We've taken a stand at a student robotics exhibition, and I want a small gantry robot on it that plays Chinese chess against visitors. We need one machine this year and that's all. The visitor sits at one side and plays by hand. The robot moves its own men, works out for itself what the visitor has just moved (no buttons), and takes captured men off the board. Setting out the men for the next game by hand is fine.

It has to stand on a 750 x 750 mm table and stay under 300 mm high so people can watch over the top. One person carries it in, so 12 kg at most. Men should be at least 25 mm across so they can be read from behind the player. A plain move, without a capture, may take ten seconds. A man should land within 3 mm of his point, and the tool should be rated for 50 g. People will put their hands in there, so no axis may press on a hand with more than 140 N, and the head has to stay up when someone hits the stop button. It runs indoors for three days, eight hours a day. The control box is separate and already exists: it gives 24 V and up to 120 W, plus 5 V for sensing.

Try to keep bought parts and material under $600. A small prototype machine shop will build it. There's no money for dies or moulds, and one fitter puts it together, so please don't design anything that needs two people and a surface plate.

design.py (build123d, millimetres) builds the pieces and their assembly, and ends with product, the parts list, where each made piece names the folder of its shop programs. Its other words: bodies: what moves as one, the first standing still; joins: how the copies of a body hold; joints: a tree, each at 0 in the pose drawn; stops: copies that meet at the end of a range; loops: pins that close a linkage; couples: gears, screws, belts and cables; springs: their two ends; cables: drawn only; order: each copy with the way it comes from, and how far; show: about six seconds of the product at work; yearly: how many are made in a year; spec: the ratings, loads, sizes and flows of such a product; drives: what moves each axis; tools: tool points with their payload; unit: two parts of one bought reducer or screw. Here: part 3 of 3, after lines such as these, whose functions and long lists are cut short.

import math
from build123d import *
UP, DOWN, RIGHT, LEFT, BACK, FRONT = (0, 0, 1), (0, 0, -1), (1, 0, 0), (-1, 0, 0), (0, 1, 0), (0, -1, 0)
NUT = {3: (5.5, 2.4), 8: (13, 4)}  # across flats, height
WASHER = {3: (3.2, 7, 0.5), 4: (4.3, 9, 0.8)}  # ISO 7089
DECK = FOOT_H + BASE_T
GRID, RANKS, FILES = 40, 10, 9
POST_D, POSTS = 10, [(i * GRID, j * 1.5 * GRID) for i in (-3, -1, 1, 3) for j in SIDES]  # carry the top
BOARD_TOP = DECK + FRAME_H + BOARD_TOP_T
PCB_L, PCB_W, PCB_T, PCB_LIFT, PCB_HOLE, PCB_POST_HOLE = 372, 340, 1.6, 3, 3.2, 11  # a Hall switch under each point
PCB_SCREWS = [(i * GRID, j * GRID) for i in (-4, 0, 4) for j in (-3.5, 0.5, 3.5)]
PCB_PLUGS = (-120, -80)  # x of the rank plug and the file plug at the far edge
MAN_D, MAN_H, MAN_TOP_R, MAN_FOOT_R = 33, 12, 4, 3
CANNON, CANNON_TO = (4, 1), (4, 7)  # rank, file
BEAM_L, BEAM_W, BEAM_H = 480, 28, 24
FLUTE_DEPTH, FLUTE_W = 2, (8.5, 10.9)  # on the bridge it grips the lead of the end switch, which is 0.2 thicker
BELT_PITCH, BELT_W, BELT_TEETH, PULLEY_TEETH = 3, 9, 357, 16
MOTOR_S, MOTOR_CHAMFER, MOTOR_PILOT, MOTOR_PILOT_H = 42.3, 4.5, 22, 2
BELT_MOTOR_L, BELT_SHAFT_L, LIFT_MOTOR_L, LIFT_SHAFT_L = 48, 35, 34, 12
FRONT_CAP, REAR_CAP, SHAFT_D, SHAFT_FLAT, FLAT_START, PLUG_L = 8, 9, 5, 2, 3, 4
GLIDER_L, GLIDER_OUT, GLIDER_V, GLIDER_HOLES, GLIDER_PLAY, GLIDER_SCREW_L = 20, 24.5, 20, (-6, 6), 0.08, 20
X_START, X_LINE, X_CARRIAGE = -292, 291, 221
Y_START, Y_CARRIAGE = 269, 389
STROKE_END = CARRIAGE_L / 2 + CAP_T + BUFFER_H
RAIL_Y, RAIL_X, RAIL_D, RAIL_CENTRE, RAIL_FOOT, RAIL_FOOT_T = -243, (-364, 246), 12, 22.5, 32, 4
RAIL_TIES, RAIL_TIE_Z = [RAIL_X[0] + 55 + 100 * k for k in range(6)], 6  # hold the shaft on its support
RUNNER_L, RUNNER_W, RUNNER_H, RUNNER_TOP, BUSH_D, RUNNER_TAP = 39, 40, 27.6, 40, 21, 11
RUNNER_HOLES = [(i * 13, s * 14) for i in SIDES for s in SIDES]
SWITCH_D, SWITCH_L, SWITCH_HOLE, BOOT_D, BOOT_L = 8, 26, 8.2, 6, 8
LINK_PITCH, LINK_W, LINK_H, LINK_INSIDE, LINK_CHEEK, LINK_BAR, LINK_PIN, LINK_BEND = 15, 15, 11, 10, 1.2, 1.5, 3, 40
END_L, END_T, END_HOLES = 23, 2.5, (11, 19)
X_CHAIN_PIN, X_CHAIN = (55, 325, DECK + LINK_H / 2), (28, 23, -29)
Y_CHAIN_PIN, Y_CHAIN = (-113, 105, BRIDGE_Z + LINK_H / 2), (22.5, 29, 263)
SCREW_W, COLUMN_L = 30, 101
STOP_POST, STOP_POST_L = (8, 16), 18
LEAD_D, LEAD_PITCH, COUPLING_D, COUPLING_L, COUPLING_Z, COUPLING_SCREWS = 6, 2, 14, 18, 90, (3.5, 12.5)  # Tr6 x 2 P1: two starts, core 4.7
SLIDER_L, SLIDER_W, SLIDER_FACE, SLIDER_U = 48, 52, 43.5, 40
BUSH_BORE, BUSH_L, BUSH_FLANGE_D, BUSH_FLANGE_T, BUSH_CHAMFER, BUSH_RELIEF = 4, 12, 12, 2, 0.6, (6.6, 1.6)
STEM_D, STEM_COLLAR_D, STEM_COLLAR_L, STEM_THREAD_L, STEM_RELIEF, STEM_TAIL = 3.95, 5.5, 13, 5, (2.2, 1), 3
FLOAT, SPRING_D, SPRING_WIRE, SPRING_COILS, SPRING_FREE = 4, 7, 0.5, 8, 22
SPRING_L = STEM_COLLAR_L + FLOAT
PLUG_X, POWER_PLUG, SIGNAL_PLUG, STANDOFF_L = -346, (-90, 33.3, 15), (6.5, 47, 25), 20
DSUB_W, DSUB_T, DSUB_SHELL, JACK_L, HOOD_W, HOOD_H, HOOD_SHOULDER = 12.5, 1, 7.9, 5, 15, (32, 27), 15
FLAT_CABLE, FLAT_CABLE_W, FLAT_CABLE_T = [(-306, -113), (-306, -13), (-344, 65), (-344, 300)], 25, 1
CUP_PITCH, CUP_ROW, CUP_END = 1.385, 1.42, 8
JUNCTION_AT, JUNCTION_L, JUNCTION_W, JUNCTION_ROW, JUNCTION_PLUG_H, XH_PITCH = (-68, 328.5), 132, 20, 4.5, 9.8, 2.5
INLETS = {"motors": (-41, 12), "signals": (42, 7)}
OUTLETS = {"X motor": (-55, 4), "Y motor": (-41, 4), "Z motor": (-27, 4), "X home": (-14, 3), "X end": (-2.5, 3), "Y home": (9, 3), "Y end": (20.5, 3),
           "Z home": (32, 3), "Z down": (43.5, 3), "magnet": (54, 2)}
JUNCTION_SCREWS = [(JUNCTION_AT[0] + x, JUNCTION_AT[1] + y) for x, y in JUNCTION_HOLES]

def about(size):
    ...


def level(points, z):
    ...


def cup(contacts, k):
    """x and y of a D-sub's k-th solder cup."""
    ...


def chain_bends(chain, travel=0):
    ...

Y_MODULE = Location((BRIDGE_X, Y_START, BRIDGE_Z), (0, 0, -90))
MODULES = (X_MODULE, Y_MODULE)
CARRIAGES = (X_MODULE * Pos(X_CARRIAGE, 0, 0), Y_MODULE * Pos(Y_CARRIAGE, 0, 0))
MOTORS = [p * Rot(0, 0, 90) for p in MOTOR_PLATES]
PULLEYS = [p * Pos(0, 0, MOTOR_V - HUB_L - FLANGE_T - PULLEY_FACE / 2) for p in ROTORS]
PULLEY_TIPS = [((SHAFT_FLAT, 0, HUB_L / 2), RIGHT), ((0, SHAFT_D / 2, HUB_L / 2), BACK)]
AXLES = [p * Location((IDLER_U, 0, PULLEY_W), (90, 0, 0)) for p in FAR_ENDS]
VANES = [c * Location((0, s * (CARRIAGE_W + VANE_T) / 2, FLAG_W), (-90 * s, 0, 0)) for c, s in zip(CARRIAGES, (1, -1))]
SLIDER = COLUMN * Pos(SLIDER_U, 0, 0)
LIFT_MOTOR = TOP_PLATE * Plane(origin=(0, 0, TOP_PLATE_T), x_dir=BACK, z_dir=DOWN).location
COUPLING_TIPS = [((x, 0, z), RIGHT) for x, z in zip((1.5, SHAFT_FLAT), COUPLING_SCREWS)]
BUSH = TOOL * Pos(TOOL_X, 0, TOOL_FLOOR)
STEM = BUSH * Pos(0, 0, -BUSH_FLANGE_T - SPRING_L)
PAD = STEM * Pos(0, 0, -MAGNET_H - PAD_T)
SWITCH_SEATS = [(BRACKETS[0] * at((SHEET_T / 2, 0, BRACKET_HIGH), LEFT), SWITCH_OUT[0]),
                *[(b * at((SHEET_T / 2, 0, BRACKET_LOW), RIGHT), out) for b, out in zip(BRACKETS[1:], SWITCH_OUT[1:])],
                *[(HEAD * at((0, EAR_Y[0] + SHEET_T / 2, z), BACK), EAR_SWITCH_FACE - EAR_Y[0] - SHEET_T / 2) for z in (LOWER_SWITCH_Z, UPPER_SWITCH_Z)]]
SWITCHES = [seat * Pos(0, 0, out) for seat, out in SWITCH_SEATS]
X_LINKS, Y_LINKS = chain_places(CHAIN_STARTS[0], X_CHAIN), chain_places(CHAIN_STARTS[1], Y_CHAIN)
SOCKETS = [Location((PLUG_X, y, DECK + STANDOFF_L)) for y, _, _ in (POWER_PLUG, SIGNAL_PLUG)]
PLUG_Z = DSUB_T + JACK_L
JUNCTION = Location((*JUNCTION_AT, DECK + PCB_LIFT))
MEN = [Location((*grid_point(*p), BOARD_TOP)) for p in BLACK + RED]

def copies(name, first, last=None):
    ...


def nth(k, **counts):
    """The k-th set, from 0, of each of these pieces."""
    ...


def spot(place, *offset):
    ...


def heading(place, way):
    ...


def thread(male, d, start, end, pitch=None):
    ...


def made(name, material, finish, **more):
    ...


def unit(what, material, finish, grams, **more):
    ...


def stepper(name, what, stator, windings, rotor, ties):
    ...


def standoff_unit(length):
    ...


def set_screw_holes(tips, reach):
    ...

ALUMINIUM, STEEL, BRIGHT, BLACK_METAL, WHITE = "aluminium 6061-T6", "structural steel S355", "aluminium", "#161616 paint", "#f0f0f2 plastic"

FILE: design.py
SCREWS = {
    "ISO4762 M2x12": ["Clamp screw"], "ISO4762 M3x6": ["Target screw", "Lift motor screw"], "ISO4762 M3x8": ["Tool screw"],
    "ISO4762 M3x16": ["Post screw"], "ISO4762 M3x20": ["Hood screw"], "ISO4762 M3x35": ["Motor plate screw"],
    "ISO4762 M4x12": ["Top plate screw", "Beam screw"], "ISO4762 M4x14": ["Module screw", "Saddle screw"], "ISO4762 M4x35": ["Idler block screw"],
    "ISO4762 M4x40": ["Foot screw"], "ISO4762 M4x50": ["Drive block screw"], "ISO4762 M5x8": ["Bracket screw"], "ISO4762 M5x12": ["Rail block screw"],
    "ISO7380 M3x6": ["Cover screw"], "ISO7380 M3x8": ["Flag screw", "Vane screw", "Lead nut screw"], "ISO7380 M4x8": ["Shelf screw"],
    "ISO7380 M4x10": ["Head bracket screw"], "ISO10642 M3x8": ["Chain screw"], "ISO10642 M3x10": ["Belt motor screw", "Stop post screw"],
    "ISO10642 M4x12": ["Bridge screw", "Head screw", "Column screw"], "ISO4026 M3x8": ["Jack screw"], "WOOD 3x12": ["Chain wood screw"],
    "TAPPING 2.9x13": ["Board screw", "Frame screw"], "TAPPING 3.5x13": ["Rail screw"], "TAPPING 4.8x13": ["Bracket wood screw"],
    "ISO4032 M3": ["Target nut", "Chain nut"], "ISO7089 M3": ["Post washer"], "ISO7089 M4": ["Module washer"], "ISO2338 4x24": ["Idler axle"],
    "DIN6799 3.2": ["Stem clip", "Lead screw clip"], "BEARING 684": ["Bearing inner ring", "Bearing outer ring"],
    "BEARING 695": ["Shaft bearing inner ring", "Shaft bearing outer ring"], "FOOT 20x3": ["Rubber foot"], "FOOT 6x4": ["Buffer"]}
RAIL_UNIT = "SBR12 supported round rail, 610 long, with an SBR12UU open ball bush block"
PULLEY_UNIT = "flanged timing pulley HTD 3M, 16 teeth, for a 9 mm belt, bore 5, two set screws"
SCREW_UNIT = "lead screw Tr6 x 2 P1, two starts, 101 long, ends turned to 4 and grooved for a clip, with a brass flange nut"
LEAD_BEARING_UNIT = "flanged ball bearing F684ZZ, 4 x 9 x 4, flange 10.3 x 1"
COUPLING_UNIT = "flexible beam coupling 14 x 18, bores 4 and 5, with set screws"
MAGNET_UNIT = "holding electromagnet 20 x 15, 24 V 3 W, 25 N, two leads"
SWITCH_UNIT = "inductive proximity limit switch M8 x 1, 2 mm, NPN normally closed, 24 V, with lead"
CHAIN_UNIT = "self-supporting cable drag chain 8 x 10, pitch 15, R22, with bars that snap open"
PANEL_NUT = unit("thin panel nut M8x1, hexagon 13, 4 thick, brass", "brass", "nickel", 3.46, threads=[thread(False, 8, (0, 0, 0), (0, 0, NUT[8][1]), 1)])
PIECES = {
    **made("Base", "plywood", "#b8492e paint"), **made("Board top", "ABS", WHITE), **made("Board frame", "ABS", WHITE),
    **made("Board post", "ABS", WHITE), **made("Sensor board", "FR4", "green plastic"), **made("Junction board", "FR4", "green plastic"),
    **made("Chessman", "maple", "maple"), **made("Chessman disc", "steel DC01", "zinc steel"),
    **made("Beam", ALUMINIUM, BRIGHT), **made("Column", ALUMINIUM, BRIGHT),
    **made("Drive block", ALUMINIUM, BLACK_METAL), **made("Idler block", ALUMINIUM, BLACK_METAL), **made("Motor plate", ALUMINIUM, BLACK_METAL),
    **made("Axle bush", "brass C360", "brass"), **made("Switch vane", "steel DC01", "zinc steel"),
    **made("Carriage plate", ALUMINIUM, BRIGHT), **made("Glider", "acetal (POM)", "#8c8e90 plastic"),
    **made("Belt clamp", "brass C360", "brass"), **made("Carriage cap", "acetal (POM)", "black plastic"),
    **made("Saddle", ALUMINIUM, BRIGHT), **made("Bridge foot", "aluminium 6063-T6", BRIGHT), **made("Switch bracket", STEEL, "zinc steel"),
    **made("Motor cover", "steel DC01", "white paint"), **made("Chain shelf", "phenolic laminate", "#4f7d4a plastic"),
    **made("Home flag", "phenolic laminate", "#5f8a4a plastic"), **made("Head plate", ALUMINIUM, BLACK_METAL), **made("Top plate", ALUMINIUM, BRIGHT),
    **made("Slider", ALUMINIUM, BRIGHT), **made("Slider cap", "acetal (POM)", "black plastic"),
    **made("Lower head bracket", STEEL, "zinc steel"), **made("Upper head bracket", STEEL, "zinc steel"),
    **made("Tool bracket", STEEL, BLACK_METAL),
    **made("Tool bush", "brass C360", "brass", threads=[thread(True, 8, (0, 0, BUSH_RELIEF[1]), (0, 0, BUSH_L), 1)]),
    **made("Tool stem", "alloy steel 42CrMo4", "blackened steel", threads=[thread(True, 3, (0, 0, -STEM_RELIEF[1]), (0, 0, -STEM_THREAD_L))]),
    **made("Tool spring", "stainless steel 304", "stainless steel"), **made("Magnet pad", "PET", "black plastic"),
    **{name: {"bought": size, **({"finish": "zinc steel"} if size.startswith("ISO") else {})} for size, names in SCREWS.items() for name in names},
    "Carriage cap screw": {"bought": "ISO7380 M3x8", "finish": "brass"}, "Slider cap screw": {"bought": "ISO7380 M4x8", "finish": "brass"},
    "Glider screw": unit("socket cap screw M3 x 20 with a captive washer 7 x 0.5, ISO 10644, steel 8.8", "steel", "zinc steel", 1.5,
                         threads=[thread(True, 3, (0, 0, 0), (0, 0, WASHER[3][2] - GLIDER_SCREW_L))]),
    "Wafer screw": unit("wafer head socket screw M4 x 8, flat head 10 x 2, steel, yellow zinc", "steel", "brass", 1.9, threads=[thread(True, 4, (0, 0, 0), (0, 0, -8))]),
    "Saddle dowel": unit("hardened dowel pin 3 m6 x 16, steel, ISO 8734", "hardened steel, 60 HRC", "ground steel", 0.88),
    "Lead bearing inner ring": unit(LEAD_BEARING_UNIT, "bearing steel", "steel", 0.38), "Lead bearing outer ring": unit(LEAD_BEARING_UNIT, "bearing steel", "steel", 0.9),
    "Chessman magnet": unit("isotropic ferrite disc magnet 25 x 2, grade Y10, 0.22 T", "ferrite", "dark grey plastic", 4.8),
    "Board spacer": unit("round spacer M3 x 3, bore 3.2, outside 6, nylon", "PA6", "white plastic", 0.07),
    **stepper("Belt motor", "NEMA 17 hybrid stepper motor 42 x 48, 1.8 degrees, 2 A, 0.55 N m, D shaft 5 x 35", 190, 26, 82, 9),
    **stepper("Lift motor", "NEMA 17 hybrid stepper motor 42 x 34, 1.8 degrees, 1.3 A, 0.26 N m, detent torque 0.005 N m or more, D shaft 5 x 12", 100, 16, 44, 6),
    "Drive pulley": unit(PULLEY_UNIT, "aluminium 6061", BRIGHT, 6.6, threads=set_screw_holes(PULLEY_TIPS, 3.5)),
    "Pulley set screw": unit(PULLEY_UNIT, "steel 45H", "black steel", 0.14, threads=[thread(True, 3, (0, 0, 3), (0, 0, 0))]),
    "Idler pulley": unit("toothed idler pulley HTD 3M, 16 teeth, 9 mm belt, seats for two 684 bearings", "aluminium 6061", BRIGHT, 3.4),
    "Belt": unit("timing belt HTD 3M, 3 mm pitch, 9 wide, 1071 cut from the roll, 357 teeth", "rubber", "black rubber", 21, flexible=True),
    "Rail support": unit(RAIL_UNIT, "aluminium 6063", BRIGHT, 400),
    "Rail shaft": unit(RAIL_UNIT, "hardened steel", "chrome", 540,
                       threads=[thread(False, 4, (x, 0, RAIL_CENTRE - RAIL_D / 2), (x, 0, RAIL_CENTRE + 2)) for x in RAIL_TIES]),
    "Rail tie": unit(RAIL_UNIT, "steel", "black steel", 2.5, threads=[thread(True, 4, (0, 0, 0), (0, 0, -16))]),
    "Rail block": unit(RAIL_UNIT, "aluminium 6063", BRIGHT, 76,
                       threads=[thread(False, 5, (x, y, RUNNER_TOP), (x, y, RUNNER_TOP - RUNNER_TAP)) for x, y in RUNNER_HOLES]),
    "Rail bush": unit(RAIL_UNIT, "bearing steel", "black steel", 30),
    "Foot fillet": unit("two-part epoxy resin glue", "resin", "#d9d6c6 plastic", 9),
    "Lead screw": unit(SCREW_UNIT, "stainless steel", "stainless steel", 18), "Lead nut": unit(SCREW_UNIT, "brass", "brass", 5.3),
    "Coupling": unit(COUPLING_UNIT, "aluminium", BRIGHT, 6.2, threads=set_screw_holes(COUPLING_TIPS, 5)),
    "Coupling set screw": unit(COUPLING_UNIT, "steel 45H", "black steel", 0.14, threads=[thread(True, 3, (0, 0, 3), (0, 0, 0))]),
    "Stop post": standoff_unit(STOP_POST_L), "Socket post": standoff_unit(STANDOFF_L), "Bush nut": PANEL_NUT, "Switch nut": PANEL_NUT,
    "Electromagnet cup": unit(MAGNET_UNIT, "mild steel", "nickel", 19, threads=[thread(False, 3, (0, 0, 0), (0, 0, -6))]),
    "Electromagnet coil": unit(MAGNET_UNIT, "copper", "copper", 7),
    "Proximity switch": unit(SWITCH_UNIT, "brass", "nickel", 6, threads=[thread(True, 8, (0, 0, 0), (0, 0, -SWITCH_L), 1)]),
    "Switch boot": unit(SWITCH_UNIT, "PVC", "white plastic", 0.3), "Switch lamp": unit(SWITCH_UNIT, "PC", "#e0241c plastic", 0.003),
    "Chain link": unit(f"link of a {CHAIN_UNIT}", "PA6", "black plastic", 1.1),
    "Chain fixed end": unit(f"end piece with pins for a {CHAIN_UNIT}", "PA6", "black plastic", 1.8),
    "Chain moving end": unit(f"end piece with holes for a {CHAIN_UNIT}", "PA6", "black plastic", 1.8),
    "Power socket": unit("D-sub socket DA15, solder cups, 5 A a contact", "steel", "nickel", 7),
    "Signal socket": unit("D-sub socket DB25, solder cups, 5 A a contact", "steel", "nickel", 10),

    "Power plug": unit("D-sub plug DA15 with hood", "steel", "nickel", 6), "Power hood": unit("D-sub plug DA15 with hood", "ABS", "#7d8184 plastic", 8),
    "Signal plug": unit("D-sub plug DB25 with hood", "steel", "nickel", 9), "Signal hood": unit("D-sub plug DB25 with hood", "ABS", "#7d8184 plastic", 11),
    "Jack post": unit("D-sub jack post M3, 5 high, stud 6", "brass", "nickel", 1.2,
                      threads=[thread(True, 3, (0, 0, -0.75), (0, 0, -6)), thread(False, 3, (0, 0, JACK_L), (0, 0, 0.5))]),
    "Flat cable": unit("flat ribbon cable, 20 cores of 0.2 mm2 (3 A), 25 x 1, with adhesive tape", "PVC", "#e8e6e0 plastic", 28, flexible=True)}


def carriage_parts(k):
    return nth(k, Carriage_plate=1, Glider=4, Glider_screw=8, Belt_clamp=1, Clamp_screw=4, Carriage_cap=2, Carriage_cap_screw=4, Switch_vane=1, Vane_screw=2)


def motor_case(name, k):
    return [f"{name} {part}-{k + 1}" for part in ("caps", "stator", "windings", "bearings", "ties", "plug")]


def switch_unit(k):
    return nth(k, Proximity_switch=1, Switch_boot=1) + ["Switch lamp-1"] * (k == 2)


def switch_parts(k):
    return switch_unit(k) + nth(k, Switch_nut=2)


CHAINS = {"X": (X_CHAIN, X_LINKS, "frame", "bridge", 0, 1), "Y": (Y_CHAIN, Y_LINKS, "bridge", "head", X_CHAIN[1], -1)}
BODIES = {
    "frame": ["Base-1"],
    "bridge": [*carriage_parts(0), *motor_case("Belt motor", 1), *switch_parts(2), *switch_parts(3),
               *nth(1, Beam=1, Drive_block=1, Drive_block_screw=2, Motor_plate=1, Motor_plate_screw=3, Belt_motor_screw=4, Belt=1, Idler_block=1,
                    Shaft_bearing_outer_ring=1, Bearing_inner_ring=2, Idler_axle=1, Axle_bush=2, Jack_screw=2, Buffer=2, Switch_bracket=2, Chain_fixed_end=1),
               *nth(0, Rail_block=1, Rail_bush=1, Saddle=1, Saddle_dowel=2, Saddle_screw=3, Bridge_screw=2, Beam_screw=2, Bridge_foot=1, Foot_screw=2, Rail_block_screw=2,
                    Foot_fillet=1, Motor_cover=1, Cover_screw=2, Chain_shelf=1, Shelf_screw=2, Bracket_screw=2, Chain_moving_end=1, Chain_screw=4, Chain_nut=4)],
    "head": [*carriage_parts(1), *motor_case("Lift motor", 0), *switch_parts(4), *switch_parts(5), "Lead bearing outer ring-1", "Chain moving end-2",
             *nth(2, Chain_screw=2, Chain_nut=2),
             *nth(0, Home_flag=1, Flag_screw=2, Target_screw=1, Target_nut=1, Head_plate=1, Head_screw=4, Column=1, Column_screw=2, Top_plate=1,
                  Top_plate_screw=2, Lift_motor_screw=4, Stop_post=1, Stop_post_screw=1, Lower_head_bracket=1, Upper_head_bracket=1, Head_bracket_screw=2)],
    "slider": [*nth(2, Glider=4, Glider_screw=8),
               *nth(0, Slider=1, Slider_cap=2, Slider_cap_screw=2, Wafer_screw=2, Lead_nut=1, Lead_nut_screw=2,
                    Tool_bracket=1, Tool_screw=2, Tool_bush=1, Bush_nut=1, Tool_spring=1)],
    "tool": nth(0, Tool_stem=1, Stem_clip=1, Electromagnet_cup=1, Electromagnet_coil=1, Magnet_pad=1),
    **{f"{axis} rotor": nth(k, Belt_motor_rotor=1, Drive_pulley=1, Pulley_set_screw=2, Shaft_bearing_inner_ring=1) for k, axis in enumerate("XY")},
    **{f"{axis} idler": nth(k, Idler_pulley=1, Bearing_outer_ring=2) for k, axis in enumerate("XY")},
    "Z rotor": ["Lift motor rotor-1", "Coupling-1", *copies("Coupling set screw", 1, 2), "Lead screw-1", "Lead bearing inner ring-1", "Lead screw clip-1"],
    "cannon": nth(0, Chessman=1, Chessman_disc=1, Chessman_magnet=1),
    **{f"{axis} link {k + 1}": [f"Chain link-{first + k + 1}"] for axis, (chain, _, _, _, first, _) in CHAINS.items() for k in range(chain[1])}}

X_RANGE = [STROKE_END - X_CARRIAGE, BEAM_L - STROKE_END - X_CARRIAGE]
Y_RANGE = [Y_CARRIAGE + STROKE_END - BEAM_L, Y_CARRIAGE - STROKE_END]
Z_RANGE = [SLIDER_L / 2 - SLIDER_U, COLUMN_L - STOP_POST_L - SLIDER_U - SLIDER_L / 2]
BELT_RATIO = 360 / (PULLEY_TEETH * BELT_PITCH)
CARRY, CARRY_R = (CANNON_TO[1] - CANNON[1]) * GRID, 20000
JOINTS = [
    {"name": "X", "type": "slide", "on": "frame", "moves": "bridge", "at": spot(CARRIAGES[0], 0, 0, BEAM_H), "axis": RIGHT, "range": X_RANGE},
    {"name": "Y", "type": "slide", "on": "bridge", "moves": "head", "at": spot(CARRIAGES[1], 0, 0, BEAM_H), "axis": BACK, "range": Y_RANGE},
    {"name": "Z", "type": "slide", "on": "head", "moves": "slider", "at": spot(SLIDER, 0, 0, BEAM_H), "axis": UP, "range": Z_RANGE},
    # The round stem can also turn as far as the magnet's leads let it
    {"name": "float", "type": "slide", "on": "slider", "moves": "tool", "at": spot(BUSH), "axis": UP, "range": [0, FLOAT]},
    *[{"name": f"{axis} {part}", "type": "hinge", "on": on, "moves": f"{axis} {part}", "at": spot(places[k]), "axis": heading(MODULES[k], BACK)}
      for k, (axis, on) in enumerate(zip("XY", ("frame", "bridge"))) for part, places in (("rotor", PULLEYS), ("idler", AXLES))],
    {"name": "Z rotor", "type": "hinge", "on": "head", "moves": "Z rotor", "at": spot(LIFT_MOTOR), "axis": UP},
    {"name": "cannon", "type": "turn-slide", "on": "frame", "moves": "cannon", "at": spot(MEN[0], -CARRY_R, CARRY / 2, 0), "axis": UP,
     "range": {"slide": [0, 2 * MAN_H], "turn": [0, math.degrees(CARRY / CARRY_R)]}, "loose": True, "after": {"Z": Z_RANGE[1]}},
    *[{"name": f"{axis} link {k + 1}", "type": "hinge", "on": f"{axis} link {k}" if k else on, "moves": f"{axis} link {k + 1}", "at": spot(places[k]),
       "axis": heading(places[0], FRONT), "range": [round(-bend, 2), round(LINK_BEND - bend, 2)], "limp": True}
      for axis, (chain, places, on, _, _, _) in CHAINS.items() for k, bend in enumerate(chain_bends(chain))]]


def travel(axis, start, end, seconds, carried=False):
    """A move of X or Y, in steps of half a link, over which its chain rolls along."""
    chain, sign = CHAINS[axis][0], CHAINS[axis][-1]
    steps, drawn, moves = math.ceil(abs(end - start) / (LINK_PITCH / 2)), chain_bends(chain), []
    before = chain_bends(chain, sign * start)
    for n in range(1, steps + 1):
        place = start + (end - start) * n / steps
        bends = chain_bends(chain, sign * place)
        move = {f"{axis} link {k + 1}": round(b - drawn[k], 2) for k, b in enumerate(bends) if abs(b - before[k]) > 0.001}
        moves.append({"move": {axis: place, **move, **({"cannon.turn": math.degrees(place / CARRY_R)} if carried else {})},
                      "seconds": round(seconds / steps, 3), "steady": True})
        before = bends
    return moves


TOUCH, LIFT = BOARD_TOP + MAN_H - spot(PAD)[2], 2 * MAN_H
SHOW = [{"move": {"Z": TOUCH}, "seconds": 0.5}, {"move": {"Z": TOUCH - 2, "float": 2}, "seconds": 0.2}, {"move": {"Z": TOUCH, "float": 0}, "seconds": 0.2},
        {"move": {"Z": TOUCH + LIFT, "cannon.slide": LIFT}, "seconds": 0.8}, *travel("Y", 0, CARRY, 1.4, True),
        {"move": {"Z": TOUCH, "cannon.slide": 0}, "seconds": 0.8}, {"move": {"Z": TOUCH + LIFT}, "seconds": 0.8},
        *travel("X", 0, -4 * GRID, 1), *travel("Y", CARRY, 3 * GRID, 0.7)]


def put(what, way=UP, travel=60):
    return {"put": what if isinstance(what, list) else [what], "from": list(way), "travel": travel}


def group(name, steps, way=UP, travel=60):
    return [{"group": name, "steps": [{"put": steps[0]["put"]}, *steps[1:]] if "put" in steps[0] else steps}, put(f"@{name}", way, travel)]


def laid(what, how="threaded"):
    return {"put": what, "in_place": how}


def module_steps(k, axis):
    """A belt module, built on the bench."""
    on, side = heading(MODULES[k], RIGHT), heading(MODULES[k], BACK)
    back, other = [-v for v in on], [-v for v in side]
    caps, screws, gliders = nth(k, Carriage_cap=2), nth(k, Carriage_cap_screw=4), nth(k, Glider=4)
    rings, bushes, vane_side = nth(k, Bearing_inner_ring=2, Bearing_outer_ring=2), nth(k, Axle_bush=2), heading(VANES[k], UP)
    return [
        put(nth(k, Beam=1)),
        *group(f"{axis} drive end", [
            put(nth(k, Drive_block=1)), put(nth(k, Shaft_bearing_inner_ring=1, Shaft_bearing_outer_ring=1), side), put(nth(k, Buffer=2)[0], on, 10)], back),
        put(nth(k, Drive_block_screw=2), back),
        *group(f"{axis} drive", [
            put([*motor_case("Belt motor", k), *nth(k, Belt_motor_rotor=1)]), put(nth(k, Motor_plate=1), other), put(nth(k, Belt_motor_screw=4), other),
            put(nth(k, Drive_pulley=1, Pulley_set_screw=2), other)], side),
        put(nth(k, Motor_plate_screw=3), other),
        *group(f"{axis} idler end", [
            put(nth(k, Idler_block=1)), *group(f"{axis} idler", [put(nth(k, Idler_pulley=1)), put(rings[::2], side), put(rings[1::2], other)], DOWN),
            put(nth(k, Idler_axle=1), side), put(bushes[0], side), put(bushes[1], other), put(nth(k, Jack_screw=2), back), put(nth(k, Buffer=2)[1], back, 10)], on),
        *([put("Bridge foot-1", on), put(copies("Foot screw", 1, 2), on)] if k else [put(copies("Idler block screw", 1, 2), on)]),
        put(gliders[::2], side), put(gliders[1::2], other),
        *group(f"{axis} carriage", [
            put(nth(k, Carriage_plate=1)), put(caps[0], back), put(screws[:2], back), put(caps[1], on), put(screws[2:], on),
            put(nth(k, Switch_vane=1), vane_side), put(nth(k, Vane_screw=2), vane_side), put(nth(k, Belt_clamp=1), DOWN), put(nth(k, Clamp_screw=4))]),
        put(nth(k, Glider_screw=8), DOWN), laid(nth(k, Belt=1))]


def switch_steps(k):
    ahead = heading(SWITCHES[k], UP)
    behind, nuts = [-v for v in ahead], nth(k, Switch_nut=2)
    return [*group(f"switch {k + 1}", [put(switch_unit(k)), put(nuts[0], ahead)], behind, 40), put(nuts[1], ahead, SWITCH_SEATS[k][1])]


def chain_end_steps(k, end, way):
    return [put(end, way, 15), put(nth(k, Chain_screw=2), way, 15), put(nth(k, Chain_nut=2), [-v for v in way], 15)]


def chain_steps(axis):
    chain, _, _, _, first, _ = CHAINS[axis]
    return [laid([link]) for link in copies("Chain link", first + 1, first + chain[1])]


HEAD_STEPS = [
    *group("column", [
        put("Head plate-1"), put(["Lead bearing inner ring-1", "Lead bearing outer ring-1"], DOWN), put("Column-1"), put(copies("Column screw", 1, 2), DOWN),
        *group("slider", [
            put("Slider-1"), put(nth(2, Glider=4), LEFT), put(nth(2, Glider_screw=8), LEFT), put("Slider cap-1", BACK), put(nth(0, Slider_cap_screw=2), BACK),
            put("Slider cap-2", FRONT), put(nth(0, Wafer_screw=2), FRONT), put(["Lead screw-1", "Lead nut-1"], UP, 2 * COLUMN_L), put(copies("Lead nut screw", 1, 2))],
            UP, COLUMN_L),
        put("Lead screw clip-1", LEFT)]),
    put(copies("Head screw", 1, 4)[1::2]), *[{"put": [screw], "path": [[0, 0, 14], [-40, 0, 0]]} for screw in copies("Head screw", 1, 4)[::2]],
    *group("lift drive", [
        put("Top plate-1"), put("Stop post-1", DOWN), put("Stop post screw-1"), put([*motor_case("Lift motor", 0), "Lift motor rotor-1"]),
        put(copies("Lift motor screw", 1, 4), DOWN), put(["Coupling-1", *copies("Coupling set screw", 1, 2)], DOWN)]),
    put(copies("Top plate screw", 1, 2)),
    *group("lower switch", [put("Lower head bracket-1"), *switch_steps(4), *chain_end_steps(2, "Chain moving end-2", DOWN)], FRONT),
    *group("upper switch", [put("Upper head bracket-1"), *switch_steps(5)], FRONT), put(copies("Head bracket screw", 1, 2), LEFT),
    *group("tool", [
        put("Tool bracket-1"), put("Tool bush-1", DOWN), put("Bush nut-1", UP, 15),
        *group("magnet", [put(["Electromagnet cup-1", "Electromagnet coil-1"]), put("Magnet pad-1", DOWN), put("Tool stem-1"), put("Tool spring-1")], DOWN),
        put("Stem clip-1", LEFT, 10)], RIGHT),
    put(copies("Tool screw", 1, 2), RIGHT)]
# The base lies on trestles until the screws from below are in. The rail's screws are tightened last, one by one as the bridge is run along.
ORDER = [
    {"put": ["Base-1"]}, put(copies("Rubber foot", 1, 4), DOWN), put(copies("Board post", 1, len(POSTS))),
    put(copies("Board spacer", 1, len(PCB_SCREWS + JUNCTION_SCREWS))), put("Sensor board-1"), put("Junction board-1"),
    put(copies("Board screw", 1, len(PCB_SCREWS + JUNCTION_SCREWS))), *group("playing board", [put("Board top-1"), put("Board frame-1", DOWN)]),
    put("Flat cable-1"), *group("X module", module_steps(0, "X")), put(copies("Socket post", 1, 4)),
    put(copies("Frame screw", 1, 8), DOWN), put(nth(0, Module_washer=6, Post_washer=4), DOWN), put(nth(0, Module_screw=6, Post_screw=4), DOWN),
    put(["Rail support-1", "Rail shaft-1", "Rail block-1", "Rail bush-1", *copies("Rail tie", 1, len(RAIL_TIES))]), put(copies("Rail screw", 1, 10)),
    *group("bridge", [
        *module_steps(1, "Y"), *group("saddle", [put("Saddle-1"), put(copies("Saddle dowel", 1, 2))], DOWN), put(nth(0, Bridge_screw=2, Beam_screw=2), DOWN),
        put("Chain shelf-1", DOWN), put(copies("Shelf screw", 1, 2), DOWN), *chain_end_steps(1, "Chain fixed end-2", UP),
        *group("cover", [put("Motor cover-1"), *chain_end_steps(0, "Chain moving end-1", DOWN)]), put(copies("Cover screw", 1, 2)),
        *group("flag", [put("Home flag-1"), put("Target screw-1", RIGHT), put("Target nut-1", LEFT)], RIGHT), put(copies("Flag screw", 1, 2), RIGHT)]),
    put(copies("Saddle screw", 1, 3)), put(copies("Switch bracket", 1, 4)), put(copies("Rail block screw", 1, 2)), put(copies("Bracket screw", 1, 2)),
    put(copies("Bracket wood screw", 1, 3)), *[step for k in range(4) for step in switch_steps(k)], laid(["Foot fillet-1"], "poured"),
    *HEAD_STEPS,
    put("Chain fixed end-1"), put(copies("Chain wood screw", 1, 2), UP, 20), *chain_steps("X"), *chain_steps("Y"),
    put(["Power socket-1", "Signal socket-1"]), put(copies("Jack post", 1, 4)), put(["Power plug-1", "Power hood-1"]), put(["Signal plug-1", "Signal hood-1"]),
    put(copies("Hood screw", 1, 4)),
    *[step for k in range(len(MEN)) for step in group(
        f"man {k + 1}", [put(nth(k, Chessman=1)), put(nth(k, Chessman_disc=1), DOWN), put(nth(k, Chessman_magnet=1), DOWN)],
        RIGHT if k == 0 else UP, 2 if k == 0 else MAN_H / 2)]]


def cable(d, finish, *legs):
    """A cable through legs, each a body and the points on it."""
    stations = [(body, Vector(p)) for body, points in legs for p in points]
    ways = [(b[1] - a[1]).normalized() for a, b in zip(stations, stations[1:])]
    ways = [(a + b).normalized() for a, b in zip(ways[:1] + ways, ways + ways[-1:])]
    return {"d": d, "finish": finish, "through": [[body, [round(v, 2) for v in p], [round(v, 3) for v in w]] for (body, p), w in zip(stations, ways)]}


def shifted(points, *by):
    return [Vector(p) + Vector(by) for p in points]


def beside(points, gap):
    """A way that runs at this distance to the left of points."""
    points = [Vector(p) for p in points]
    return [p + Vector(UP).cross(b - a).normalized() * gap for a, p, b in zip(points[:1] + points, points, points[1:] + points[-1:])]


def through_chain(axis, lane):
    chain, places, on, to, _, _ = CHAINS[axis]
    return [(on, [spot(places[0], -x, *lane) for x in (END_L, END_HOLES[1])]),
            *[(f"{axis} link {k + 1}", [spot(p, LINK_PITCH / 2, *lane)]) for k, p in enumerate(places[:-1])],
            (to, [spot(places[-1], x, *lane) for x in (END_HOLES[1], END_L)])]


def plugged(name, toward):
    """The start of a lead: up out of its plug on the junction board, and over toward + or - x."""
    x, y = (INLETS[name][0], -JUNCTION_ROW) if name in INLETS else (OUTLETS[name][0], JUNCTION_ROW)
    return [spot(JUNCTION, x + toward * along, y, PCB_T + JUNCTION_PLUG_H + up) for along, up in ((0, 0), (0, 1), (3, 8), (10, 11))]


def to_bridge(name, lane, pin=0):
    """From the junction board through the X chain; a single wire starts at its own pin, so far from the plug's middle."""
    return [("frame", [*shifted(plugged(name, 1), pin, 0, -pin / 2), *shifted(TO_CHAIN, 0, *lane)]), *through_chain("X", lane)]


def to_head(name, lane, pin=0):
    """On from there round the drive block, along the bridge and through the Y chain."""
    return [*to_bridge(name, lane, pin), ("bridge", shifted(ALONG_BRIDGE, lane[0] / 2, lane[0] / 2, lane[1])), *through_chain("Y", lane),
            ("head", shifted(UP_HEAD, lane[0] / 2, 0, lane[1] / 2))]


def behind_beam(name, y, z):
    """From the junction board toward the X motor, at this place in the taped loom."""
    start = plugged(name, -1)
    return [*start, *[(-118, 328.5, 40)] * (start[-1][0] > -100), (-146, 330 + y, 25 + z), *shifted(TAPED_LOOM, 0, y, z)]


def round_motor(z):
    return level([(-232, 336), (-252, 350), (-276, 362), (-310, 363), (-334, 363)], z)


TO_CHAIN, TAPED_LOOM = [(3, 330, 37), (18, 326.5, 25)], [(-160, 332, 21), (-207, 332, 21)]
ALONG_BRIDGE = [(-14, 329, 76), (-45, 328, 75), (-85, 323, 72), (-104, 305, 70), (-106, 255, 70), (-104, 200, 66), (-112, 155, 64)]
IN_FLUTE = [spot(Y_MODULE, u, BEAM_W / 2 - FLUTE_DEPTH + 1.3, sum(FLUTE_W) / 2) for u in (50, 54, 250, 450, 454)]
UP_HEAD = [(-115, -124, 111), (-122, -122, 122), (-125, -138, 132), (-123, -158, 147)]
SWITCH_LOOM = [(-120, -172, 171), (-123, -182, 173), (-124, -188, 162), (-119, -194, 149)]
UPPER_LOOP, LOWER_LOOP = [(-110, -200, 138), (-96, -204, 133), (-81, -204, 144), (-72, -198, 161)], [(-114, -198, 136), (-103, -202, 122), (-87, -203, 111), (-74, -197, 106)]
MOTOR_LOOM = [(-119, -173, 181), (-107, -166, 191), (-88, -155, 196)]
# The sensor board's wires: taped twice, then parted into the branches of ranks and files, each with a sleeve
TAPES, SLEEVES = [[(-295, 151, 18.5), (-276, 133, 18.5)], [(-245, 113, 18.5), (-237, 101, 18.5)]], [[(-278, 48, 18), (-287, 38, 18)], [(-278, 8, 18), (-287, 0, 18)]]
BUNDLE = [(-160, 177, 17), (-171, 179, 17), (-176, 186, 17), (-180, 199, 17), (-203, 207, 17), (-238, 229, 17), (-270, 234, 17), (-298, 200, 17), (-302, 170, 17),
          *TAPES[0], (-260, 123, 17.5), *TAPES[1], (-238, 80, 17)]
BRANCHES = [[(-255, 60, 17), *SLEEVES[0], (-311, 19, 19)], [(-238, 55, 17), (-243, 29, 17), (-263, 13, 17), *SLEEVES[1], (-309, -12, 19)]]
RAINBOW = [f"{colour} plastic" for colour in ("#6b3a1e", "#c8281e", "#e87a1e", "#e8d02a", "#2a9a48", "#2a5ac8", "#7a3aa8", "#8a8a8a", "#f0f0f0", "#161616")]
WIRE_D, BOARD_WIRE, LEAD, DARK, PALE = 1.3, 0.8, 2.6, "#22242c rubber", "#f2f2ee rubber"


def ribbon(y, layers, height):
    """The plug's ribbon, folded in two layers, out of its hood and down to the table, where it leaves for the controller."""
    top = DECK + STANDOFF_L + PLUG_Z + DSUB_T + height
    way = [(PLUG_X, top - height), (PLUG_X, top), (-351, top + 6), (-360, top + 4), (-367, top - 12), (-371, 35), (-374, 10), (-383, WIRE_D / 2), (-392, WIRE_D / 2)]
    way = [(x, z, 0) for x, z in way]
    return [cable(WIRE_D, RAINBOW[k % 10], ("frame", [(x, y + (k - (cores - 1) / 2) * WIRE_D, z) for x, z, _ in beside(way, -layer * WIRE_D)]))
            for layer, cores in enumerate(layers) for k in range(cores)]


def to_cup(socket, k):
    """The end of a wire that rises into the k-th solder cup of the DA15 (0) or the DB25 (1)."""
    x, y = cup((POWER_PLUG, SIGNAL_PLUG)[socket][2], k)
    return [spot(SOCKETS[socket], x + out, y, -CUP_END - down) for out, down in ((5, 6), (0, 1), (0, 0))]


def power_lead(k):
    """A core of the flat cable, split from its end and led to the DA15."""
    lane, (x, end) = k - 7, FLAT_CABLE[0]
    return cable(1, "#d8c8dc plastic", ("frame", [(x + 1.27 * (lane + 2.5), end + 3, DECK + FLAT_CABLE_T), (-314 + lane, -104 + 0.6 * lane, 18),
                                                  (-328, -100 + 1.2 * lane, 19), *to_cup(0, k)]))


def switch_lead(k):
    """One of the flat cable's four outer cores, split from its edge and led to the DB25."""
    return cable(1, "#d8c8dc plastic", ("frame", [(-340 + 1.27 * k, 31, DECK + FLAT_CABLE_T), (-338.5 + 1.27 * k, 27 - 2 * k, 18), *to_cup(1, 24 - 2 * k)]))


def strand(points, across, up):
    """A wire's way in a bundle: close to its neighbours under tape and sleeve, loose between."""
    tight = [p for pair in TAPES + SLEEVES for p in pair]
    gaps = [BOARD_WIRE if p in tight else 1.5 * BOARD_WIRE for p in points]
    return [beside(points, across * gap)[k] + Vector(0, 0, up * gap) for k, gap in enumerate(gaps)]


def board_wires(plug, cores, lane, first_cup):
    """The wires of the rank plug (0) or the file plug (1): along the frame, out through its gap, and each to its own cup of the DB25."""
    wires = []
    for k in range(cores):
        x, across, up = PCB_PLUGS[plug] + k - (cores - 1) / 2, k // 3 - (cores / 3 - 1) / 2, k % 3 - 1
        start = [(x, PCB_W / 2, DECK + PCB_LIFT + PCB_T + 1.5), (x - 1, 174, 20.5), (PCB_PLUGS[plug] - 16, 177 - lane - across, 18 + up)]
        way = [*start, *strand(BUNDLE, lane + across, up), *strand(BRANCHES[plug], across, up), *to_cup(1, first_cup + 2 * (cores - 1 - k))]
        wires.append(cable(BOARD_WIRE, RAINBOW[(1, 9, 3, 4, 1, 5, 9, 2)[k % 8]], ("frame", way)))
    return wires


def boot(k):
    return [spot(SWITCHES[k], 0, 0, -SWITCH_L - BOOT_L - out) for out in (1, 0)]


def motor_socket(motor, length):
    return [spot(motor, 0, MOTOR_S / 2 + PLUG_L + out, REAR_CAP / 2 - length) for out in (1, 0)]


# The controller stands in a case of its own and is left out; its two ribbons end in the D-sub plugs. Its supply gives 24 V, 5 A, fused.
# Through the relay that its latching stop button drops: three chopper drivers, which limit their own current. X and Y get 2 A a phase.
#   Z gets 0.3 A of its 1.3, which gives 0.06 N m: 79 N on the screw, or 98 N at a friction of 0.1, under the 140 N that a hand may take.
# Through that relay and a fuse of 0.5 A: the magnet (0.13 A), by a high-side transistor; its flyback diode is on the junction board.
# Ahead of the relay, through another fuse of 0.5 A: the six limit switches (0.1 A). Those of X and of Y lie in series; Z home and Z down have an input each.
# 5 V, limited to 0.5 A by its regulator: the sensor board, which draws 0.05 with one rank on.
# DA15 (5 A a contact): twelve motor wires, magnet, 24 V and 0 V. DB25: 5 V, ground, ten rank outputs, nine file inputs and the four limit inputs.
# Nineteen cores of the flat cable run on, sleeved, to the junction board. From there each motor, each switch and the magnet has a lead of its own
#   with a keyed JST XH plug (3 A): to the bridge through the X chain, to the head through both chains.
# Leads are tied to the chains' end pieces. The plugs on the two boards and on the motors are not drawn
CABLES = [
    *ribbon(POWER_PLUG[0], (6, 9), HOOD_H[0]), *ribbon(SIGNAL_PLUG[0], (6, 19), HOOD_H[1]), *board_wires(0, 12, -1.5, 1), *board_wires(1, 9, 2, 0),
    *[power_lead(k) for k in range(POWER_PLUG[2])], *[switch_lead(k) for k in range(4)],
    cable(4.4, PALE, ("frame", [*behind_beam("motors", -2.3, -1.5), *round_motor(17.5), (-346, 349, 17.5), (-342, 325, 17.5), (-339, FLAT_CABLE[-1][1], 17.5)])),
    cable(3.4, PALE, ("frame", [*behind_beam("signals", 1.8, -2), *round_motor(21.5), (-350, 350, 20), (-351, 325, 17), (-350, FLAT_CABLE[-1][1], 17)])),
    cable(3.2, DARK, ("frame", [*behind_beam("X motor", -1.5, 3), *round_motor(25), (-348, 367, 24), (-355, 360, 28), (-349, 354.5, 31.5), *motor_socket(MOTORS[0], BELT_MOTOR_L)])),
    cable(LEAD, PALE, ("frame", [*behind_beam("X home", 2.5, 2), (-232, 339, 27), (-251, 352, 31), (-262, 365, 39), (-274, 366, 44), *boot(1)])),
    cable(3.2, PALE, ("frame", [*plugged("X end", 1), (-4, 330, 38), (12, 325, 27), (22, 319.5, 19), *[(x, 314.5, 17) for x in range(36, 220, 44)], (229, 300, 17),
                                 (234, 255, 19), (229, 231, 32), (222, 217, 50), (213, 219, 59), *boot(0)])),
    cable(3.2, DARK, *to_bridge("Y motor", (0, -1.3)), ("bridge", [(-4.4, 322, 76), *motor_socket(MOTORS[1], BELT_MOTOR_L)])),
    cable(LEAD, PALE, *to_bridge("Y home", (3.3, -1.3)), ("bridge", [(-14, 332, 77), (-60, 331, 77), (-105, 322, 78), (-136, 292, 84), (-146, 264, 88), *boot(3)])),
    cable(LEAD, "black rubber", *to_bridge("Y end", (1.6, 2)), ("bridge", [
        (-14, 330, 74), (-48, 329, 75), (-59, 327, 84), (-48, 324, 95), (-30, 306, 100), (-27, 275, 101), (-27, 264, 97), (-29, 259, 87),
        (-34, 256, 72), (-46, 246, 66), (-55.5, 232, 67.7),
        *IN_FLUTE, (-54, -198, 67.5), (-43, -212, 67.5), (-33, -230, 72), (-12, -238, 81), (2, -242, 86), (6, -250, 88), (1, -256, 88), *boot(2)])),
    cable(3.2, DARK, *to_head("Z motor", (-3.3, -1.3)),
          ("head", [*MOTOR_LOOM, (-70, -147, 204), (-52, -145, 218), (-40, -137, 230), (-37, -124, 235), *motor_socket(LIFT_MOTOR, LIFT_MOTOR_L)])),
    cable(LEAD, PALE, *to_head("Z down", (-3.6, 2)), ("head", [*SWITCH_LOOM, *LOWER_LOOP, *boot(4)])),
    cable(LEAD, PALE, *to_head("Z home", (-1, 2)), ("head", [*SWITCH_LOOM, *UPPER_LOOP, *boot(5)])),
    *[cable(1, "#3a5ad0 plastic", *to_head("magnet", (3.9, z), pin)[:-1], ("head", shifted([(-110, -122, 114), (-112, -108, 140), (-100, -88, 168)], 0, z, 0)),
            ("slider", shifted([(-66, -84, 150), (-40, -95, 126), (-14, -97, 102), (-5, -106, 78)], 0, z, 0)), ("tool", shifted([(-3, -118, 62), (-10, -121, 58)], 0, z, 0)))
      for z, pin in zip((1.1, 2.5), about(-XH_PITCH))],
    # Tape and sleeves on the deck
    cable(11, PALE, ("frame", TAPED_LOOM)), *[cable(6.6, PALE, ("frame", tape)) for tape in TAPES], *[cable(5, "black rubber", ("frame", sleeve)) for sleeve in SLEEVES],
    # Spiral wrap and sleeving over the leads on the head
    cable(7, PALE, ("head", [*UP_HEAD[2:], *MOTOR_LOOM])), cable(7, PALE, ("head", [*SWITCH_LOOM[1:], UPPER_LOOP[0]])),
    *[cable(4.4, PALE, ("head", [SWITCH_LOOM[-1], *loop, *boot(k)])) for k, loop in ((4, LOWER_LOOP), (5, UPPER_LOOP))]]

product = {
    "name": "Chinese chess playing gantry robot",
    "yearly": 1,
    "pieces": PIECES,
    "bodies": BODIES,
    # Set screws, jack screws, glider screws, clamp screws and the tool's screws and stem go in with medium thread lock.
    "joins": [
        *[[c, "Base-1", "glue"] for c in [*copies("Rubber foot", 1, 4), "Flat cable-1", *copies("Board post", 1, len(POSTS))]], ["Board frame-1", "Board top-1", "glue"],
        *[[f"Chessman {part}-{k + 1}", f"Chessman-{k + 1}", "glue"] for k in range(len(MEN)) for part in ("disc", "magnet")],
        *[[c, "Board top-1", "rests"] for c in copies("Chessman", 2, len(MEN))],
        *[[f"Buffer-{2 * k + n + 1}", f"{end} block-{k + 1}", "glue"] for k in (0, 1) for n, end in enumerate(("Drive", "Idler"))],
        *[[f"Bearing outer ring-{k + 1}", f"Idler pulley-{k // 2 + 1}", "press"] for k in range(4)],
        *[[f"Shaft bearing outer ring-{k}", f"Drive block-{k}", "press"] for k in (1, 2)], *[[c, "Saddle-1", "press"] for c in copies("Saddle dowel", 1, 2)],
        ["Lead bearing outer ring-1", "Head plate-1", "press"], ["Lead screw clip-1", "Lead screw-1", "snap"],
        ["Foot fillet-1", "Bridge foot-1", "glue"], ["Magnet pad-1", "Electromagnet cup-1", "glue"], ["Stem clip-1", "Tool stem-1", "snap"]],
    "joints": JOINTS,
    "stops": [
        {"joint": "X", "at": X_RANGE[0], "between": ["Carriage cap-1", "Buffer-1"]}, {"joint": "X", "at": X_RANGE[1], "between": ["Carriage cap-2", "Buffer-2"]},
        {"joint": "Y", "at": Y_RANGE[0], "between": ["Carriage cap-4", "Buffer-4"]}, {"joint": "Y", "at": Y_RANGE[1], "between": ["Carriage cap-3", "Buffer-3"]},
        {"joint": "Z", "at": Z_RANGE[0], "between": ["Slider-1", "Head plate-1"]}, {"joint": "Z", "at": Z_RANGE[1], "between": ["Slider-1", "Stop post-1"]},
        {"joint": "float", "at": 0, "between": ["Stem clip-1", "Tool bush-1"]}, {"joint": "float", "at": FLOAT, "between": ["Tool stem-1", "Tool bush-1"]}],
    "loops": [{"between": [f"{axis} link {chain[1]}", to], "at": spot(places[-1]), "axis": heading(places[0], FRONT)} for axis, (chain, places, _, to, _, _) in CHAINS.items()],
    "couples": [
        *[{"follows": f"{axis} rotor", "drive": axis, "ratio": sign * BELT_RATIO, "between": [f"Drive pulley-{k}", f"Belt clamp-{k}"], "belt": f"Belt-{k}"}
          for k, axis, sign in ((1, "X", 1), (2, "Y", -1))],
        *[{"follows": f"{axis} idler", "drive": f"{axis} rotor", "between": [f"Idler pulley-{k}", f"Drive pulley-{k}"], "belt": f"Belt-{k}"} for k, axis in ((1, "X"), (2, "Y"))],
        {"follows": "Z rotor", "drive": "Z", "ratio": -360 / LEAD_PITCH, "between": ["Lead screw-1", "Lead nut-1"], "unit": True}],
    "springs": [{"copy": "Tool spring-1", "from": ["tool", spot(STEM)], "to": ["slider", spot(STEM, 0, 0, SPRING_L)]}],
    "drives": [
        *[{"joint": axis, "by": [f"Belt motor stator-{k}", f"Belt motor rotor-{k}"], "rated": 35, "peak": 70, "speed": 200} for k, axis in ((1, "X"), (2, "Y"))],
        {"joint": "Z", "by": ["Lift motor stator-1", "Lift motor rotor-1"], "rated": 40, "peak": 98, "speed": 30}],
    # The axes are rated for 50 g; a man weighs 13 g. Captured men are let fall on the deck behind the board, the last five are set on top of them, and all are set out again by hand.
    "tools": [{"on": "Magnet pad-1", "at": spot(PAD), "payload_kg": 0.05}],
    "cables": CABLES,
    "order": ORDER,
    "show": SHOW,
    "spec": {"grams": 9000, "volts": 24, "watts": 120},
}
